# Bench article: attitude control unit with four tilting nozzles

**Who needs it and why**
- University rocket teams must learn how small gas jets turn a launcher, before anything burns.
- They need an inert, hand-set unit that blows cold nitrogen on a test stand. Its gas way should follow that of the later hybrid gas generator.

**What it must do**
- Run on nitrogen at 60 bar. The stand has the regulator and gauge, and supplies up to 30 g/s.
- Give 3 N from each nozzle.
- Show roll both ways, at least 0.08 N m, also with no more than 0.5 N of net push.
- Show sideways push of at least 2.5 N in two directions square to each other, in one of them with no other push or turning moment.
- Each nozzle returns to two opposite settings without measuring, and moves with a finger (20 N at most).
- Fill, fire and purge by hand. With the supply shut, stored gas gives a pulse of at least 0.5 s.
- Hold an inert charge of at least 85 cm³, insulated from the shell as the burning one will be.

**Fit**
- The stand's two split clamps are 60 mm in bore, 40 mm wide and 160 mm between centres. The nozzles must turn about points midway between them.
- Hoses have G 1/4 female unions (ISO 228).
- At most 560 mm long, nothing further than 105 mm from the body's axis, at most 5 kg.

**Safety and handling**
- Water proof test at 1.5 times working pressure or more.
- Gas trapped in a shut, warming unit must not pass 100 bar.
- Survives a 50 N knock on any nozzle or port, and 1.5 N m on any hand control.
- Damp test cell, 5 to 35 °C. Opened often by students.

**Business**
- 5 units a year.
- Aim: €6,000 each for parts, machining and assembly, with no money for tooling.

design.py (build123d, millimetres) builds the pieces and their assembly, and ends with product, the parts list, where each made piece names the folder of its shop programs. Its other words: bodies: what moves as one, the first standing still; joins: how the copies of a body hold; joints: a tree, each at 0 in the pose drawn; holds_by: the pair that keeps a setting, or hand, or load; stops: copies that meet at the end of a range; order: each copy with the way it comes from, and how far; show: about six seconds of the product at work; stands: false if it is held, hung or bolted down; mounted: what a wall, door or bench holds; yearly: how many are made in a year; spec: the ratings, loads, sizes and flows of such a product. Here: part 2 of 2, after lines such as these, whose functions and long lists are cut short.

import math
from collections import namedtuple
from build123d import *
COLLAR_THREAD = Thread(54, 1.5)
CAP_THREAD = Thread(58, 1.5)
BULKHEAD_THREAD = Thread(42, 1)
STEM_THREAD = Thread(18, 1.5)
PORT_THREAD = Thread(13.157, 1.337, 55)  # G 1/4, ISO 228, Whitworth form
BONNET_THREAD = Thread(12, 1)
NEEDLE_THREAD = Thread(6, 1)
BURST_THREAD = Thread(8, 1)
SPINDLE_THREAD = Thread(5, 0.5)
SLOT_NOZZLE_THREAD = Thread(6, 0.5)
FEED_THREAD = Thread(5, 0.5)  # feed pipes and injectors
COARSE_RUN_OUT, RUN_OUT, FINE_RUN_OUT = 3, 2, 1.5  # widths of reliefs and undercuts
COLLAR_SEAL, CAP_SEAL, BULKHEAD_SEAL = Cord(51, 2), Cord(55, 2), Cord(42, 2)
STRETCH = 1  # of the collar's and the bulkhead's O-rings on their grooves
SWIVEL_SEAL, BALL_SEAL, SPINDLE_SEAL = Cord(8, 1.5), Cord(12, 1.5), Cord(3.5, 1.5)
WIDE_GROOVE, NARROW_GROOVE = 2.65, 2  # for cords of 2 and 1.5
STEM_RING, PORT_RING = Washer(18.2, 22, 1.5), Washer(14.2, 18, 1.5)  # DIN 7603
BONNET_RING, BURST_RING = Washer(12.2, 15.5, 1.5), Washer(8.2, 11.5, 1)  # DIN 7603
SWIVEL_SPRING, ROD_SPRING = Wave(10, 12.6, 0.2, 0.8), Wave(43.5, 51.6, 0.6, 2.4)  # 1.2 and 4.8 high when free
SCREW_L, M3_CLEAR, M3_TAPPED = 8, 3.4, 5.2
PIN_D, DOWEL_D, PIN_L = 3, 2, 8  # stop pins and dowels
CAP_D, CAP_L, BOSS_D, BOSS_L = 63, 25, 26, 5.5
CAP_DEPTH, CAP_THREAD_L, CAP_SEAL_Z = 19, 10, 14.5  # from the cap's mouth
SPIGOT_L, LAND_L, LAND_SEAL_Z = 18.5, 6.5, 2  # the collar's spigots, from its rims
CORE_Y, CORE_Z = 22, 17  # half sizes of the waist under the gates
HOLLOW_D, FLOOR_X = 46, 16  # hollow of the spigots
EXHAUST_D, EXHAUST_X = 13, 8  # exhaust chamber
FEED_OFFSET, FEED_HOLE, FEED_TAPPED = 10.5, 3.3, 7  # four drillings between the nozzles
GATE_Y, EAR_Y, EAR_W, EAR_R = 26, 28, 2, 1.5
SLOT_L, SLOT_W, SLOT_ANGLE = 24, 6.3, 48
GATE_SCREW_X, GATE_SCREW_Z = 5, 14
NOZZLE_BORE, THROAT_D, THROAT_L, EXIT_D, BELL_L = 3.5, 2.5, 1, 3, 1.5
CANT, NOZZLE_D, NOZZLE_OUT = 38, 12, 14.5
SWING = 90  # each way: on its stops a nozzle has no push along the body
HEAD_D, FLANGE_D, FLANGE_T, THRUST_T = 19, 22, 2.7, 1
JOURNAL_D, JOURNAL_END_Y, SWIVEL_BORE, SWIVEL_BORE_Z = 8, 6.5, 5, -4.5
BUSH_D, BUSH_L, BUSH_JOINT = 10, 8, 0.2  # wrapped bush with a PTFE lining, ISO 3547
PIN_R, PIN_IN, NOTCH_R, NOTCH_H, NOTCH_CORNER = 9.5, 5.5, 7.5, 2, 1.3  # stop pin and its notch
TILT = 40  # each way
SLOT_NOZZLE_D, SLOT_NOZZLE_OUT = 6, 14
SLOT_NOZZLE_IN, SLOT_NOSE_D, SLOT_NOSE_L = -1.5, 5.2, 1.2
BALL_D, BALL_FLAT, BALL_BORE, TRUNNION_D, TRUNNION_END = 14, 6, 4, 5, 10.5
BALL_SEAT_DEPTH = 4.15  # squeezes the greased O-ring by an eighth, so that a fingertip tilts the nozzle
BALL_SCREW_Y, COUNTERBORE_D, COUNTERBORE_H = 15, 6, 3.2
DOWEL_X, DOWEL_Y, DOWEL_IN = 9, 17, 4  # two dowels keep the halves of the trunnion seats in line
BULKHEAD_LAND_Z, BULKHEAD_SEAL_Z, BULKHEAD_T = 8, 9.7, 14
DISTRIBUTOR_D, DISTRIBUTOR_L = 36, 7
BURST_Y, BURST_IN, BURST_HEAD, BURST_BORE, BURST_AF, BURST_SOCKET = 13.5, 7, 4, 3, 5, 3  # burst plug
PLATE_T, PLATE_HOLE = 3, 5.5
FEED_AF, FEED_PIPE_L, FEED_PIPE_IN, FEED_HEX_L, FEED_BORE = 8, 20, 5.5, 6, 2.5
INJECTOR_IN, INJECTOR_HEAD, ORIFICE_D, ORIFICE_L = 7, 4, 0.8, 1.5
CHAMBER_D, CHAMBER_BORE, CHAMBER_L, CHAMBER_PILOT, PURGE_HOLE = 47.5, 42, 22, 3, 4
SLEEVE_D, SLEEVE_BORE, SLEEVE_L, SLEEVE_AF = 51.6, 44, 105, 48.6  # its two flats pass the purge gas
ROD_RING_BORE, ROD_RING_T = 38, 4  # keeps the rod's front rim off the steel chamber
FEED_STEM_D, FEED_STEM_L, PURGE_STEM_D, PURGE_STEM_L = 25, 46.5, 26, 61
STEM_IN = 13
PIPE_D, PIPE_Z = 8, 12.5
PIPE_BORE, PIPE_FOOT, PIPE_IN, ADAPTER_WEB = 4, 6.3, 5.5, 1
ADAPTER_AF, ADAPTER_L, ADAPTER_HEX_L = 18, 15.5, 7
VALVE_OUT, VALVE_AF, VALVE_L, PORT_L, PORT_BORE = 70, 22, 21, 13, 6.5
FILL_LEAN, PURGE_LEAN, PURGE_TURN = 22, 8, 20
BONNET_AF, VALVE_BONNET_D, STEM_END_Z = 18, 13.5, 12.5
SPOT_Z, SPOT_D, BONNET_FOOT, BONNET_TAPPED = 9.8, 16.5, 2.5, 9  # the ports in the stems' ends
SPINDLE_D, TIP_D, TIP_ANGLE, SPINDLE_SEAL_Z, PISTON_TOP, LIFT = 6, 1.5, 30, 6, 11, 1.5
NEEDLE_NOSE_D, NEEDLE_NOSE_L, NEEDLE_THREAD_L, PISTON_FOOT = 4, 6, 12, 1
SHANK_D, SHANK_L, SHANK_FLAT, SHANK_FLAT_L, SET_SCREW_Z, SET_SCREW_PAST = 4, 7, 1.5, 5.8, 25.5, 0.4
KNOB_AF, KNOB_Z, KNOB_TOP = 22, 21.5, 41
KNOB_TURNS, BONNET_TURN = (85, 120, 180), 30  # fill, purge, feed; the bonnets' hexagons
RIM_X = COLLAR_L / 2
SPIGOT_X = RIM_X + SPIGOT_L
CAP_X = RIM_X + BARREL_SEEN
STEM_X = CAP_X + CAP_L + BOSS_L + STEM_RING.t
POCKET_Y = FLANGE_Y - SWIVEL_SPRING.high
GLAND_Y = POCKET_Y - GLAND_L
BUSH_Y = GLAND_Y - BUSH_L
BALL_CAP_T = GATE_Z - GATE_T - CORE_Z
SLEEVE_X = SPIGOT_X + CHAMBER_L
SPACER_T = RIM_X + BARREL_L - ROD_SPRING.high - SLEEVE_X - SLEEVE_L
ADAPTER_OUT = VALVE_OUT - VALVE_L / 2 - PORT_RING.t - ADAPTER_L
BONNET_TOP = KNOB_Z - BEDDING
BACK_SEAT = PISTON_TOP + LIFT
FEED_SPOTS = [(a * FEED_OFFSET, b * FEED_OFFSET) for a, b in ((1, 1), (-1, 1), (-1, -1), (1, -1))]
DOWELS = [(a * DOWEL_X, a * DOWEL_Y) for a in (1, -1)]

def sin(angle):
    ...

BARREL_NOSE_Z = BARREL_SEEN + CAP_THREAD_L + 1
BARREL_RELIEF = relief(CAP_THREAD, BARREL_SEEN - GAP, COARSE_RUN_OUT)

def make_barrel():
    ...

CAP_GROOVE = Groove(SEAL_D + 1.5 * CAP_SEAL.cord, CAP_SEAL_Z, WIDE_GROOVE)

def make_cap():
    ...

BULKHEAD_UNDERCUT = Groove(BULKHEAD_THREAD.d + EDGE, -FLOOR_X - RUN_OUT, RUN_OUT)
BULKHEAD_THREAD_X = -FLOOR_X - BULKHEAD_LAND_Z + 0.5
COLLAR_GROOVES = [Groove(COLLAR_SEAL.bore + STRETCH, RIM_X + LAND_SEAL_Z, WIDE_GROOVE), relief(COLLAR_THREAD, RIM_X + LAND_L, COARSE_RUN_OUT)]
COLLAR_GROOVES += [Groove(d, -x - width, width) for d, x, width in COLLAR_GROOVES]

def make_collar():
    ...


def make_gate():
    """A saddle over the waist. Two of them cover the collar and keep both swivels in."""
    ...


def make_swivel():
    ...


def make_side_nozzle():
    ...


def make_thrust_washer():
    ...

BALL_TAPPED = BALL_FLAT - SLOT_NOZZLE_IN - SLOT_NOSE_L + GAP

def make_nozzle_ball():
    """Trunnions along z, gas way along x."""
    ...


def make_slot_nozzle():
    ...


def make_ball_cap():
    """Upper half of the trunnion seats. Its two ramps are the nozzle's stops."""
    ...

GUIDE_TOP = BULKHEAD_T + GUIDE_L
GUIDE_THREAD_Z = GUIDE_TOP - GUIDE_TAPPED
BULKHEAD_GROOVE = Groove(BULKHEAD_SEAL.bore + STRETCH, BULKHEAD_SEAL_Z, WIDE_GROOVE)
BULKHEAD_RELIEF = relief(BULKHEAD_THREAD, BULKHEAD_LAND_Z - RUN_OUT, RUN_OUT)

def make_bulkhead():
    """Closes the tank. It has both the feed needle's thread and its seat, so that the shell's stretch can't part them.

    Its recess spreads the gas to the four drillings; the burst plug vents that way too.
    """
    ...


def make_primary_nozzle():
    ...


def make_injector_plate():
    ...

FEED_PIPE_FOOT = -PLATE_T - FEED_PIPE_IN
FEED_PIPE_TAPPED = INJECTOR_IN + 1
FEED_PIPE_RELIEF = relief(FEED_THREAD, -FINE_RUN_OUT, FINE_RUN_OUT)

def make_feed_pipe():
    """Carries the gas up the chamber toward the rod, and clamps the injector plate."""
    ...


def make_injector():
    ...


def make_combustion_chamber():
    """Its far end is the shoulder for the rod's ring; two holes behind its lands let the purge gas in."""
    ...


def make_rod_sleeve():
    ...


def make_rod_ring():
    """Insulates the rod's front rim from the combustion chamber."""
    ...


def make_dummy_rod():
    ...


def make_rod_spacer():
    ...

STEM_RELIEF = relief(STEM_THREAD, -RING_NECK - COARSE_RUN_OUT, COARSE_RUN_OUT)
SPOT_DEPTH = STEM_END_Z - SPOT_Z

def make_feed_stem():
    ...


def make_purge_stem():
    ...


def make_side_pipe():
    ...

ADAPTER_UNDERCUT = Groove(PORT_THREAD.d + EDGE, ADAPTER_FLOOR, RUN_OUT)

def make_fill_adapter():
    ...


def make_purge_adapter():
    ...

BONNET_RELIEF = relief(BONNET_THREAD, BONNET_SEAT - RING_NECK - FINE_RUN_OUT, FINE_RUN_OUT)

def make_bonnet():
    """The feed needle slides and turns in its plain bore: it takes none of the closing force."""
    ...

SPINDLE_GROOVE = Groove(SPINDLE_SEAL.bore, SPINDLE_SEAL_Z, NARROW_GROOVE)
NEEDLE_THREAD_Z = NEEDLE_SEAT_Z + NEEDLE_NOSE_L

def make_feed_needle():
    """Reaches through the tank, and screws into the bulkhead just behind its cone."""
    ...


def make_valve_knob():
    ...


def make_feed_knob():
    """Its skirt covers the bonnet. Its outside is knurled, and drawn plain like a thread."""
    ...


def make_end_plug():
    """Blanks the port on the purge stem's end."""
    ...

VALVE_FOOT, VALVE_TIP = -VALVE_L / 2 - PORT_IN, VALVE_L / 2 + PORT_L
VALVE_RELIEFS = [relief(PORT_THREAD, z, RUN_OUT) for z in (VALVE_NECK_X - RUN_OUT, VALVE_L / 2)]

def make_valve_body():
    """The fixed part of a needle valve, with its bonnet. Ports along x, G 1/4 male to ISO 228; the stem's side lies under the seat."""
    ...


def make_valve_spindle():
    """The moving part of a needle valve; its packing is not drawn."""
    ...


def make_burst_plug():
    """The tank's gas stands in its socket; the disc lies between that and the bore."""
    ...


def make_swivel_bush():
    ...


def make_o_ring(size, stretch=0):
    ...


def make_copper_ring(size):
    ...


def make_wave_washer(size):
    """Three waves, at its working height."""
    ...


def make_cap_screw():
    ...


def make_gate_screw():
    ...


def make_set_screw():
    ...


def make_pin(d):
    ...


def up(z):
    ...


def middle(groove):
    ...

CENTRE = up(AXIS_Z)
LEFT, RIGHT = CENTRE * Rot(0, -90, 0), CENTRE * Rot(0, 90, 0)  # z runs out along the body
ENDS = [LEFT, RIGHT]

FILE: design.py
SIDES = [CENTRE * Rot(turn, 0, 0) for turn in (-90, 90)]  # far, near
FACES = [CENTRE * Rot(turn, 0, 0) for turn in (0, 180)]  # top, bottom
SIDE_NOZZLES = [side * up(GATE_Y) * Rot(0, -CANT, 0) for side in SIDES]
SLOT_NOZZLES = [face * up(CORE_Z) * Rot(0, 0, SLOT_ANGLE) * Rot(0, -TILT, 0) for face in FACES]
BALLS = [nozzle * Rot(0, -90, 0) * Rot(-90, 0, 0) for nozzle in SLOT_NOZZLES]
GATE_SCREW_PLACES = [face * Rot(0, 0, half) * Pos(x, GATE_Y, GATE_SCREW_Z) * Rot(-90, 0, 0)
                     for face in FACES for half in (0, 180) for x in (GATE_SCREW_X, -GATE_SCREW_X)]
STEMS = [LEFT * up(STEM_X) * Rot(0, 0, -90), RIGHT * up(STEM_X) * Rot(0, 0, 180 - PURGE_LEAN)]
PIPES = [place * up(PIPE_Z) * Rot(0, 90, 0) for place in STEMS]
VALVES = [place * Pos(VALVE_OUT, 0, PIPE_Z) * Rot(roll, 0, 0) for place, roll in zip(STEMS, (FILL_LEAN - 90, PURGE_TURN - 180))]
FEED_PORT, PLUG_PORT = STEMS[0] * up(FEED_STEM_L - STEM_END_Z), STEMS[1] * up(PURGE_STEM_L - STEM_END_Z)
SPINDLES = [port * Rot(0, 0, turn) for port, turn in zip((*VALVES, FEED_PORT), KNOB_TURNS)]
BURST_PORT = LEFT * Pos(0, BURST_Y, FLOOR_X + BULKHEAD_T)
FEED_PIPES = [RIGHT * Pos(x, y, FLOOR_X + PLATE_T) for x, y in FEED_SPOTS]

if __name__ == "__main__":
    barrel, cap, gate, ball_cap = make_barrel(), make_cap(), make_gate(), make_ball_cap()
    swivel, side_nozzle, bush, thrust_washer = make_swivel(), make_side_nozzle(), make_swivel_bush(), make_thrust_washer()
    ball, slot_nozzle, feed_pipe, injector = make_nozzle_ball(), make_slot_nozzle(), make_feed_pipe(), make_injector()
    side_pipe, valve_body = make_side_pipe(), make_valve_body()
    valve_spindle, knob = make_valve_spindle(), make_valve_knob()
    cap_screw, gate_screw, set_screw = make_cap_screw(), make_gate_screw(), make_set_screw()
    stop_pin, dowel, swivel_spring = make_pin(PIN_D), make_pin(DOWEL_D), make_wave_washer(SWIVEL_SPRING)
    assembly = Compound(children=[
        CENTRE * make_collar(),  # Collar-1
        *[end * up(RIM_X) * barrel for end in ENDS],  # Barrel
        LEFT * up(CAP_X) * cap,  # Tank cap-1
        RIGHT * up(CAP_X) * cap,  # Rod cap-1
        *[end * middle(COLLAR_GROOVES[0]) * make_o_ring(COLLAR_SEAL, STRETCH) for end in ENDS],  # Collar O-ring
        *[end * up(CAP_X) * middle(CAP_GROOVE) * make_o_ring(CAP_SEAL) for end in ENDS],  # Cap O-ring
        *[face * gate for face in FACES],  # Gate
        *[place * gate_screw for place in GATE_SCREW_PLACES],  # Gate screw
        *[side * up(GATE_Y) * swivel for side in SIDES],  # Swivel
        *[place * side_nozzle for place in SIDE_NOZZLES],  # Side nozzle
        *[side * up(BUSH_Y) * bush for side in SIDES],  # Swivel bush
        *[side * up(GLAND_Y + NARROW_GROOVE / 2) * make_o_ring(SWIVEL_SEAL) for side in SIDES],  # Swivel O-ring
        *[side * up(POCKET_Y) * swivel_spring for side in SIDES],  # Swivel spring
        *[side * up(CORE_Y - THRUST_T) * thrust_washer for side in SIDES],  # Thrust washer
        *[side * Pos(PIN_R, 0, POCKET_Y - PIN_IN) * stop_pin for side in SIDES],  # Stop pin
        *[place * ball for place in BALLS],  # Nozzle ball
        *[place * slot_nozzle for place in SLOT_NOZZLES],  # Slot nozzle
        *[face * up(CORE_Z - BALL_SEAT_DEPTH + BALL_SEAL.cord / 2) * make_o_ring(BALL_SEAL) for face in FACES],  # Ball O-ring
        *[face * up(CORE_Z) * ball_cap for face in FACES],  # Ball cap
        *[face * Pos(x, y, CORE_Z - DOWEL_IN) * dowel for face in FACES for x, y in DOWELS],  # Ball cap dowel
        *[face * Pos(0, y, CORE_Z + BALL_CAP_T - COUNTERBORE_H) * cap_screw for face in FACES for y in (BALL_SCREW_Y, -BALL_SCREW_Y)],  # Ball cap screw
        LEFT * up(FLOOR_X) * make_bulkhead(),  # Bulkhead-1
        LEFT * up(FLOOR_X) * middle(BULKHEAD_GROOVE) * make_o_ring(BULKHEAD_SEAL, STRETCH),  # Bulkhead O-ring-1
        BURST_PORT * make_copper_ring(BURST_RING),  # Burst plug ring-1
        BURST_PORT * up(BURST_RING.t) * make_burst_plug(),  # Burst plug-1
        RIGHT * up(EXHAUST_X) * make_primary_nozzle(),  # Primary nozzle-1
        RIGHT * up(FLOOR_X) * make_injector_plate(),  # Injector plate-1
        *[place * feed_pipe for place in FEED_PIPES],  # Feed pipe
        *[place * up(FEED_PIPE_L) * injector for place in FEED_PIPES],  # Injector
        RIGHT * up(SPIGOT_X) * make_combustion_chamber(),  # Combustion chamber-1
        RIGHT * up(SLEEVE_X) * make_rod_sleeve(),  # Rod sleeve-1
        RIGHT * up(SLEEVE_X + CHAMBER_PILOT) * make_rod_ring(),  # Rod ring-1
        RIGHT * up(SLEEVE_X + CHAMBER_PILOT + ROD_RING_T) * make_dummy_rod(),  # Dummy rod-1
        RIGHT * up(SLEEVE_X + SLEEVE_L) * make_rod_spacer(),  # Rod spacer-1
        RIGHT * up(SLEEVE_X + SLEEVE_L + SPACER_T) * make_wave_washer(ROD_SPRING),  # Rod spring-1
        STEMS[0] * make_feed_stem(),  # Feed stem-1
        STEMS[1] * make_purge_stem(),  # Purge stem-1
        *[place * up(-STEM_RING.t) * make_copper_ring(STEM_RING) for place in STEMS],  # Stem ring
        *[pipe * up(PIPE_FOOT) * side_pipe for pipe in PIPES],  # Side pipe
        PIPES[0] * up(ADAPTER_OUT) * make_fill_adapter(),  # Fill adapter-1
        PIPES[1] * up(ADAPTER_OUT) * make_purge_adapter(),  # Purge adapter-1
        *[pipe * up(ADAPTER_OUT + ADAPTER_L) * make_copper_ring(PORT_RING) for pipe in PIPES],  # Port ring
        *[place * valve_body for place in VALVES],  # Valve body
        FEED_PORT * Rot(0, 0, BONNET_TURN) * make_bonnet(),  # Bonnet-1
        *[place * up(SPOT_Z) * make_copper_ring(BONNET_RING) for place in (FEED_PORT, PLUG_PORT)],  # Bonnet ring
        *[place * valve_spindle for place in SPINDLES[:2]],  # Valve spindle
        SPINDLES[2] * make_feed_needle(),  # Feed needle-1
        SPINDLES[2] * middle(SPINDLE_GROOVE) * make_o_ring(SPINDLE_SEAL),  # Spindle O-ring-1
        SPINDLES[0] * knob,  # Fill knob-1
        SPINDLES[1] * knob,  # Purge knob-1
        SPINDLES[2] * make_feed_knob(),  # Feed knob-1
        *[place * Pos(0, SHANK_FLAT + SCREW_L, SET_SCREW_Z) * Rot(-90, 0, 0) * set_screw for place in SPINDLES],  # Set screw
        PLUG_PORT * make_end_plug(),  # End plug-1
    ])


# ---------------------------------------------------------------- product

def point(frame, x=0, y=0, z=0):
    return [round(v, 4) for v in (frame * Pos(x, y, z)).position]


def way(frame, x=0, y=0, z=1):
    return [round(v, 6) for v in (frame * Pos(x, y, z)).position - frame.position]


def threaded(male, thread, start, end, at=Location()):
    return {"male": male, "d": thread.d, "pitch": thread.pitch, "from": point(at, z=start), "to": point(at, z=end)}


def made(folder, material, finish, *threads):
    return {"folder": folder, "material": material, "finish": finish, **({"threads": list(threads)} if threads else {})}


def o_ring(size):
    return {"bought": f"ORING {size.bore}x{size.cord}", "material": "rubber FKM", "finish": "black rubber"}


def copper_ring(size, grams):
    d = int(size.inside)
    return {"bought": f"flat sealing ring DIN 7603 {d} x {size.outside} x {size.t}, copper, for M{d}", "material": "copper, annealed", "finish": "copper", "grams": grams}


def wave_washer(size, bearing, newtons, grams):
    return {"bought": f"wave spring washer for bearing {bearing}, {size.outside} x {size.inside} x {size.t}, {newtons} N",
            "material": "stainless spring steel 301", "finish": "stainless steel", "grams": grams, "flexible": True}


def put(copies, frame, travel, z=1):
    return {"put": copies.split(", "), "from": way(frame, z=z), "travel": travel}


def side_nozzle_steps(n):
    side, nozzle = SIDES[n - 1], SIDE_NOZZLES[n - 1]
    return [put(f"Swivel bush-{n}", side, 25), put(f"Swivel O-ring-{n}", side, 25), put(f"Stop pin-{n}", side, 25), put(f"Swivel spring-{n}", side, 25),
            {"group": f"side nozzle {n}", "steps": [
                {"put": [f"@brazed nozzle {n}"]},
                {"put": [f"Thrust washer-{n}"], "path": [way(side, z=5.5), way(nozzle, z=25)]}]},
            put(f"@side nozzle {n}", side, 30)]


def slot_nozzle_steps(n):
    face = FACES[n - 1]
    return [put(f"Ball cap dowel-{2 * n - 1}, Ball cap dowel-{2 * n}", face, 25),
            put(f"Ball O-ring-{n}", face, 25), put(f"Nozzle ball-{n}", face, 25), put(f"Ball cap-{n}", face, 25),
            put(f"Ball cap screw-{2 * n - 1}, Ball cap screw-{2 * n}", face, 25), put(f"Slot nozzle-{n}", SLOT_NOZZLES[n - 1], 25)]


def gate_steps(n):
    return [put(f"Gate-{n}", FACES[n - 1], 35),
            *[put(f"Gate screw-{k + 1}, Gate screw-{k + 2}", GATE_SCREW_PLACES[k], 15) for k in (4 * n - 4, 4 * n - 2)]]


def knob_steps(n, knob_copy):
    place = SPINDLES[n - 1]
    return [put(knob_copy, place, 20), put(f"Set screw-{n}", place * Rot(-90, 0, 0), 15)]


def valve_steps(n, knob_copy):
    return [{"group": f"valve {n}", "steps": [{"put": [f"Valve body-{n}", f"Valve spindle-{n}"]}, *knob_steps(n, knob_copy), put(f"Port ring-{n}", PIPES[n - 1], 15, -1)]},
            put(f"@valve {n}", PIPES[n - 1], 20)]


V2A, V4A, BRONZE, PHENOLIC = "stainless steel 304", "stainless steel 316", "phosphor bronze", "phenolic laminate"
SPINDLE_STEEL = "stainless steel 420"  # bar bought quenched and tempered, 1.4021+QT800, yield 600 MPa: named by its grade only
BRIGHT, MATT, DULL, BLACK = "stainless steel", "#8e8e8c steel", "#9a9a98 steel", "blackened steel"
ON_X = Rot(0, 90, 0)
NEEDLE_VALVE = "needle valve G 1/4 male both ends, 22 mm hexagon body, 3 mm seat, stainless, 200 bar, without handle"
OPEN, FEED_OPEN = [360 * LIFT / thread.pitch for thread in (SPINDLE_THREAD, NEEDLE_THREAD)]  # half a turn of the feed passes as much as the injectors
CLEAR_BORE = round(LIFT * sin(TIP_ANGLE), 2)  # the ring gap round an open needle, which passes more than all four injectors
MOUTHS = [point(place, z=NOZZLE_OUT - BELL_L) for place in SIDE_NOZZLES] + [point(place, z=SLOT_NOZZLE_OUT - BELL_L) for place in SLOT_NOZZLES]
CAP_THREADS = [threaded(False, CAP_THREAD, 0, CAP_THREAD_L), threaded(False, STEM_THREAD, CAP_L + BOSS_L, CAP_DEPTH)]
PULSE = [{"move": {"feed": FEED_OPEN}, "seconds": 0.4}, {"move": {"feed": 0}, "seconds": 0.4}]
BONNET_MALE = threaded(True, BONNET_THREAD, BONNET_FOOT, BONNET_RELIEF.z)
ADAPTER_FEMALE = threaded(False, PORT_THREAD, ADAPTER_L, ADAPTER_UNDERCUT.z + ADAPTER_UNDERCUT.width)


def stem_threads(length):
    return [threaded(True, STEM_THREAD, -STEM_IN, STEM_RELIEF.z), threaded(False, BONNET_THREAD, length - SPOT_DEPTH, length - SPOT_DEPTH - BONNET_TAPPED)]


product = {
    "name": "Attitude control unit with four tilting nozzles, inert bench article",
    "yearly": 5,
    "pieces": {
        "Collar": made("collar", V2A, BRIGHT,
                       *[threaded(True, COLLAR_THREAD, end * SPIGOT_X, end * (RIM_X + LAND_L + COARSE_RUN_OUT), ON_X) for end in (1, -1)],
                       threaded(False, BULKHEAD_THREAD, BULKHEAD_THREAD_X, BULKHEAD_UNDERCUT.z, ON_X),
                       *[threaded(False, FEED_THREAD, FLOOR_X, FLOOR_X - FEED_TAPPED, ON_X * Pos(x, y)) for x, y in FEED_SPOTS]),
        "Barrel": made("barrel", V2A, BRIGHT, threaded(False, COLLAR_THREAD, LAND_L + 1.5, SPIGOT_L),
                       threaded(True, CAP_THREAD, BARREL_NOSE_Z, BARREL_RELIEF.z + BARREL_RELIEF.width)),
        "Tank cap": made("cap", V2A, BRIGHT, *CAP_THREADS),
        "Rod cap": made("cap", V2A, DULL, *CAP_THREADS),
        "Gate": made("gate", V2A, MATT),
        "Swivel": made("swivel", V4A, MATT),
        "Side nozzle": made("side_nozzle", V4A, MATT),
        "Thrust washer": made("thrust_washer", "PTFE", "white plastic"),
        "Nozzle ball": made("nozzle_ball", BRONZE, "#2b2a29 oxide", threaded(False, SLOT_NOZZLE_THREAD, BALL_FLAT, BALL_FLAT - BALL_TAPPED, ON_X)),
        "Slot nozzle": made("slot_nozzle", V4A, BLACK, threaded(True, SLOT_NOZZLE_THREAD, SLOT_NOZZLE_IN + SLOT_NOSE_L, BALL_FLAT + 1)),
        "Ball cap": made("ball_cap", V2A, BLACK),
        "Bulkhead": made("bulkhead", BRONZE, "bronze", threaded(True, BULKHEAD_THREAD, 0, BULKHEAD_RELIEF.z),
                         threaded(False, NEEDLE_THREAD, GUIDE_TOP, GUIDE_THREAD_Z), threaded(False, BURST_THREAD, BULKHEAD_T, DISTRIBUTOR_L, Pos(0, BURST_Y))),
        "Primary nozzle": made("primary_nozzle", V4A, BRIGHT),
        "Injector plate": made("injector_plate", V4A, BRIGHT),
        "Feed pipe": made("feed_pipe", V4A, BRIGHT, threaded(True, FEED_THREAD, FEED_PIPE_FOOT, FEED_PIPE_RELIEF.z),
                          threaded(False, FEED_THREAD, FEED_PIPE_L, FEED_PIPE_L - FEED_PIPE_TAPPED)),
        "Injector": made("injector", V4A, BRIGHT, threaded(True, FEED_THREAD, -INJECTOR_IN, FEED_PIPE_RELIEF.z)),
        "Combustion chamber": made("combustion_chamber", V4A, BRIGHT),
        "Rod sleeve": made("rod_sleeve", PHENOLIC, "#7a4a28 plastic"),
        "Rod ring": made("rod_ring", PHENOLIC, "#7a4a28 plastic"),
        "Dummy rod": made("dummy_rod", "PP", "white plastic"),
        "Rod spacer": made("rod_spacer", PHENOLIC, "#7a4a28 plastic"),
        "Feed stem": made("feed_stem", V2A, BRIGHT, *stem_threads(FEED_STEM_L)),
        "Purge stem": made("purge_stem", V2A, BLACK, *stem_threads(PURGE_STEM_L)),  # blackened with its pipe and adapter masked
        "Side pipe": made("side_pipe", V2A, BRIGHT),  # bears 11 N m, or 120 N at the port: fittings are tightened against a second spanner
        "Fill adapter": made("fill_adapter", V2A, BRIGHT, ADAPTER_FEMALE),
        "Purge adapter": made("purge_adapter", V2A, BRIGHT, ADAPTER_FEMALE),
        "Bonnet": made("bonnet", BRONZE, "bronze", BONNET_MALE),
        "Feed needle": made("feed_needle", SPINDLE_STEEL, BRIGHT, threaded(True, NEEDLE_THREAD, NEEDLE_THREAD_Z, NEEDLE_THREAD_Z + NEEDLE_THREAD_L)),
        "Fill knob": made("valve_knob", V2A, DULL),
        "Purge knob": made("valve_knob", V2A, "#48484a steel"),  # darkened after the steps that it shares with the fill knob
        "Feed knob": made("feed_knob", V2A, BLACK),
        "End plug": made("end_plug", V2A, BLACK, BONNET_MALE),
        "Valve body": {"bought": NEEDLE_VALVE, "material": V4A, "finish": BRIGHT, "grams": 98,  # its other G 1/4 end is free for the stand's hose
                       "threads": [threaded(True, PORT_THREAD, VALVE_FOOT, VALVE_RELIEFS[0].z, ON_X), threaded(False, SPINDLE_THREAD, BACK_SEAT, BONNET_TOP)]},
        "Valve spindle": {"bought": NEEDLE_VALVE, "material": SPINDLE_STEEL, "finish": BRIGHT, "grams": 4, "threads": [threaded(True, SPINDLE_THREAD, KNOB_Z, PISTON_TOP)]},
        "Burst plug": {"bought": "burst disc plug M8 x 1, bursts at 90 bar, 3 mm bore, hexagon socket 5", "material": V4A, "finish": BRIGHT, "grams": 5,
                       "threads": [threaded(True, BURST_THREAD, -BURST_IN, 0)]},
        "Swivel bush": {"bought": f"wrapped composite bush {JOURNAL_D} x {BUSH_D} x {BUSH_L}, bronze back", "material": "phosphor bronze strip with sintered bronze and PTFE lining",
                        "finish": "bronze", "grams": 1.9},
        "Collar O-ring": o_ring(COLLAR_SEAL),
        "Cap O-ring": o_ring(CAP_SEAL),
        "Bulkhead O-ring": o_ring(BULKHEAD_SEAL),
        "Swivel O-ring": o_ring(SWIVEL_SEAL),
        "Ball O-ring": o_ring(BALL_SEAL),
        "Spindle O-ring": o_ring(SPINDLE_SEAL),
        "Stem ring": copper_ring(STEM_RING, 1.6),
        "Port ring": copper_ring(PORT_RING, 1.3),
        "Bonnet ring": copper_ring(BONNET_RING, 0.96),
        "Burst plug ring": copper_ring(BURST_RING, 0.45),
        "Swivel spring": wave_washer(SWIVEL_SPRING, 624, 15, 0.07),
        "Rod spring": wave_washer(ROD_SPRING, 6205, 100, 2.9),
        "Gate screw": {"bought": f"ISO10642 M3x{SCREW_L}", "material": V2A, "finish": MATT},
        "Ball cap screw": {"bought": f"ISO4762 M3x{SCREW_L}", "material": V2A, "finish": BRIGHT},
        "Set screw": {"bought": f"ISO4026 M4x{SCREW_L}", "material": V2A, "finish": BRIGHT},
        "Stop pin": {"bought": f"ISO2338 {PIN_D}x{PIN_L}", "material": V2A, "finish": BRIGHT},
        "Ball cap dowel": {"bought": f"ISO2338 {DOWEL_D}x{PIN_L}", "material": V2A, "finish": BRIGHT},
    },
    "bodies": {
        "body": ["Collar-1"],
        "far nozzle": ["Swivel-1", "Side nozzle-1"],
        "top nozzle": ["Nozzle ball-1", "Slot nozzle-1"],
        "near nozzle": ["Swivel-2", "Side nozzle-2"],
        "bottom nozzle": ["Nozzle ball-2", "Slot nozzle-2"],
        "fill spindle": ["Valve spindle-1", "Fill knob-1", "Set screw-1"],
        "purge spindle": ["Valve spindle-2", "Purge knob-1", "Set screw-2"],
        "feed spindle": ["Feed needle-1", "Spindle O-ring-1", "Feed knob-1", "Set screw-3"],
    },
    # Large stainless threads take anti-seize paste, O-rings and the needle's thread PTFE grease, and bulkhead, screws, slot nozzles,
    # feed pipes and injectors thread locker. None is listed
    # Tightening, N m: barrels and caps 50 by strap wrench, bulkhead 15, feed pipes and injectors 0.8. To seat each copper ring with about 120 MPa:
    # stems 45, valves 25 against a spanner on the adapter, bonnet and end plug 16, burst plug 10. The feed knob shuts with 0.5.
    # Each tank is proved under water at 100 bar, with a blank in place of the burst plug.
    "joins": [
        *[[f"Side nozzle-{n}", f"Swivel-{n}", "braze"] for n in (1, 2)],  # nickel filler, in a vacuum furnace
        ["Side pipe-1", "Feed stem-1", "solder"], ["Side pipe-2", "Purge stem-1", "solder"],  # silver braze, by torch
        ["Side pipe-1", "Fill adapter-1", "solder"], ["Side pipe-2", "Purge adapter-1", "solder"],
        *[[f"{piece}-{n}", "Collar-1", "press"] for piece in ("Swivel bush", "Stop pin") for n in (1, 2)],
        *[[f"Ball cap dowel-{n}", "Collar-1", "press"] for n in (1, 2, 3, 4)],
    ],
    # The bench article has no actuators, cables or boards: nozzles and valves are set by hand.
    "joints": [
        *[{"name": name, "type": "hinge", "on": "body", "moves": f"{name} nozzle", "at": point(SIDES[n - 1], z=POCKET_Y), "axis": way(SIDES[n - 1]),
           "range": [-SWING, SWING], "holds_by": [f"Swivel spring-{n}", f"Swivel-{n}"]} for n, name in ((1, "far"), (2, "near"))],
        *[{"name": name, "type": "hinge", "on": "body", "moves": f"{name} nozzle", "at": point(BALLS[n - 1]), "axis": way(BALLS[n - 1]),
           "range": [0, 2 * TILT], "holds_by": [f"Ball O-ring-{n}", f"Nozzle ball-{n}"]} for n, name in ((1, "top"), (2, "bottom"))],
        *[{"name": name, "type": "screw", "on": "body", "moves": f"{name} spindle", "at": point(SPINDLES[n - 1], z=BACK_SEAT), "axis": way(SPINDLES[n - 1]),
           "pitch": SPINDLE_THREAD.pitch, "range": [0, OPEN], "holds_by": [f"Valve spindle-{n}", f"Valve body-{n}"]} for n, name in ((1, "fill"), (2, "purge"))],
        {"name": "feed", "type": "screw", "on": "body", "moves": "feed spindle", "at": point(SPINDLES[2], z=NEEDLE_THREAD_Z + NEEDLE_THREAD_L / 3), "axis": way(SPINDLES[2]),
         "pitch": NEEDLE_THREAD.pitch, "range": [0, FEED_OPEN], "holds_by": ["Spindle O-ring-1", "Bonnet-1"]},
    ],
    "stops": [
        *[{"joint": name, "at": at, "between": [f"Swivel-{n}", f"Stop pin-{n}"]} for n, name in ((1, "far"), (2, "near")) for at in (-SWING, SWING)],
        *[{"joint": name, "at": at, "between": [f"Slot nozzle-{n}", f"Ball cap-{n}"]} for n, name in ((1, "top"), (2, "bottom")) for at in (0, 2 * TILT)],
        *[{"joint": name, "at": at, "between": [f"Valve spindle-{n}", f"Valve body-{n}"]} for n, name in ((1, "fill"), (2, "purge")) for at in (0, OPEN)],
        *[{"joint": "feed", "at": at, "between": ["Feed needle-1", other]} for at, other in ((0, "Bulkhead-1"), (FEED_OPEN, "Bonnet-1"))],
    ],
    "order": [
        *[{"group": f"brazed nozzle {n}", "steps": [{"put": [f"Swivel-{n}"]}, put(f"Side nozzle-{n}", SIDE_NOZZLES[n - 1], 20)]} for n in (1, 2)],
        *[{"group": f"stem {n}", "steps": [{"put": [copy]}, put(f"Side pipe-{n}", PIPES[n - 1], 15), put(adapter_copy, PIPES[n - 1], 15)]}
          for n, copy, adapter_copy in ((1, "Feed stem-1", "Fill adapter-1"), (2, "Purge stem-1", "Purge adapter-1"))],
        {"put": ["Collar-1"]},
        *side_nozzle_steps(1), *side_nozzle_steps(2), *slot_nozzle_steps(1), *slot_nozzle_steps(2), *gate_steps(1), *gate_steps(2),
        put("Primary nozzle-1", RIGHT, 30), put("Injector plate-1", RIGHT, 25),
        put("Feed pipe-1, Feed pipe-2, Feed pipe-3, Feed pipe-4", RIGHT, 30), put("Injector-1, Injector-2, Injector-3, Injector-4", RIGHT, 15),
        {"group": "bulkhead", "steps": [{"put": ["Bulkhead-1"]}, put("Bulkhead O-ring-1", RIGHT, 10), put("Burst plug ring-1", LEFT, 20), put("Burst plug-1", LEFT, 25)]},
        put("@bulkhead", LEFT, 25),
        put("Collar O-ring-1", LEFT, 30), put("Collar O-ring-2", RIGHT, 35), put("Barrel-1", LEFT, 35), put("Barrel-2", RIGHT, 50),
        put("Combustion chamber-1", RIGHT, 145), put("Rod sleeve-1", RIGHT, 120), put("Rod ring-1", RIGHT, 120), put("Dummy rod-1", RIGHT, 120), put("Rod spacer-1", RIGHT, 40), put("Rod spring-1", RIGHT, 10),
        *[step for n, copy in ((1, "Tank cap-1"), (2, "Rod cap-1")) for step in (
            {"group": f"cap {n}", "steps": [{"put": [copy]}, put(f"Cap O-ring-{n}", ENDS[n - 1], 20, -1)]}, put(f"@cap {n}", ENDS[n - 1], 25),
            put(f"Stem ring-{n}", ENDS[n - 1], 10), put(f"@stem {n}", ENDS[n - 1], 20))],
        {"group": "needle", "steps": [{"put": ["Feed needle-1"]}, put("Spindle O-ring-1", LEFT, 30)]}, put("@needle", LEFT, 210),
        put("Bonnet ring-1", LEFT, 25), put("Bonnet-1", LEFT, 30), *knob_steps(3, "Feed knob-1"),
        put("Bonnet ring-2", RIGHT, 10), put("End plug-1", RIGHT, 15),
        *valve_steps(1, "Fill knob-1"), *valve_steps(2, "Purge knob-1"),
    ],
    "show": [
        {"move": {"fill": OPEN}, "seconds": 0.6},  # it stays open: the tank alone gives a pulse of about a second
        {"move": {"far": SWING, "near": SWING}, "seconds": 0.7},  # set for roll, with the feed shut
        *PULSE,
        {"move": {"far": -SWING, "near": -SWING, "top": 2 * TILT, "bottom": 2 * TILT}, "seconds": 0.9},  # roll the other way
        *PULSE,
        {"move": {"far": SWING, "top": 0, "fill": 0}, "seconds": 0.9},  # side forces, for pitch and yaw; this pulse empties the tank
        *PULSE,
        {"move": {"far": 0, "near": 0, "bottom": 0}, "seconds": 0.6},
        {"move": {"purge": OPEN}, "seconds": 0.5},
        {"move": {"purge": 0}, "seconds": 0.5},
    ],
    "stands": False,  # loose, it rolls: in use a test stand clamps it round both barrels
    "mounted": ["Barrel-1", "Barrel-2"],
    "spec": {
        "grams": 3600,
        "mates": [["Valve body-1", "G1/4"], ["Valve body-2", "G1/4"]],
        "loads": [{"in": copy, "bar": 60} for copy in ("Barrel-1", "Barrel-2")],
        "flows": [
            *[{"of": "nitrogen", "bar": 60, "in": point(VALVES[0], x=VALVE_TIP - 2), "out": mouth, "open": {"fill": OPEN, "feed": FEED_OPEN},
               "shut": {"fill": OPEN, "feed": 0}, "bore": CLEAR_BORE} for mouth in MOUTHS],
            {"of": "nitrogen", "bar": 60, "in": point(VALVES[1], x=VALVE_TIP - 2), "out": MOUTHS[0], "open": {"purge": OPEN}, "shut": {"purge": 0}, "bore": CLEAR_BORE},
        ],
    },
}
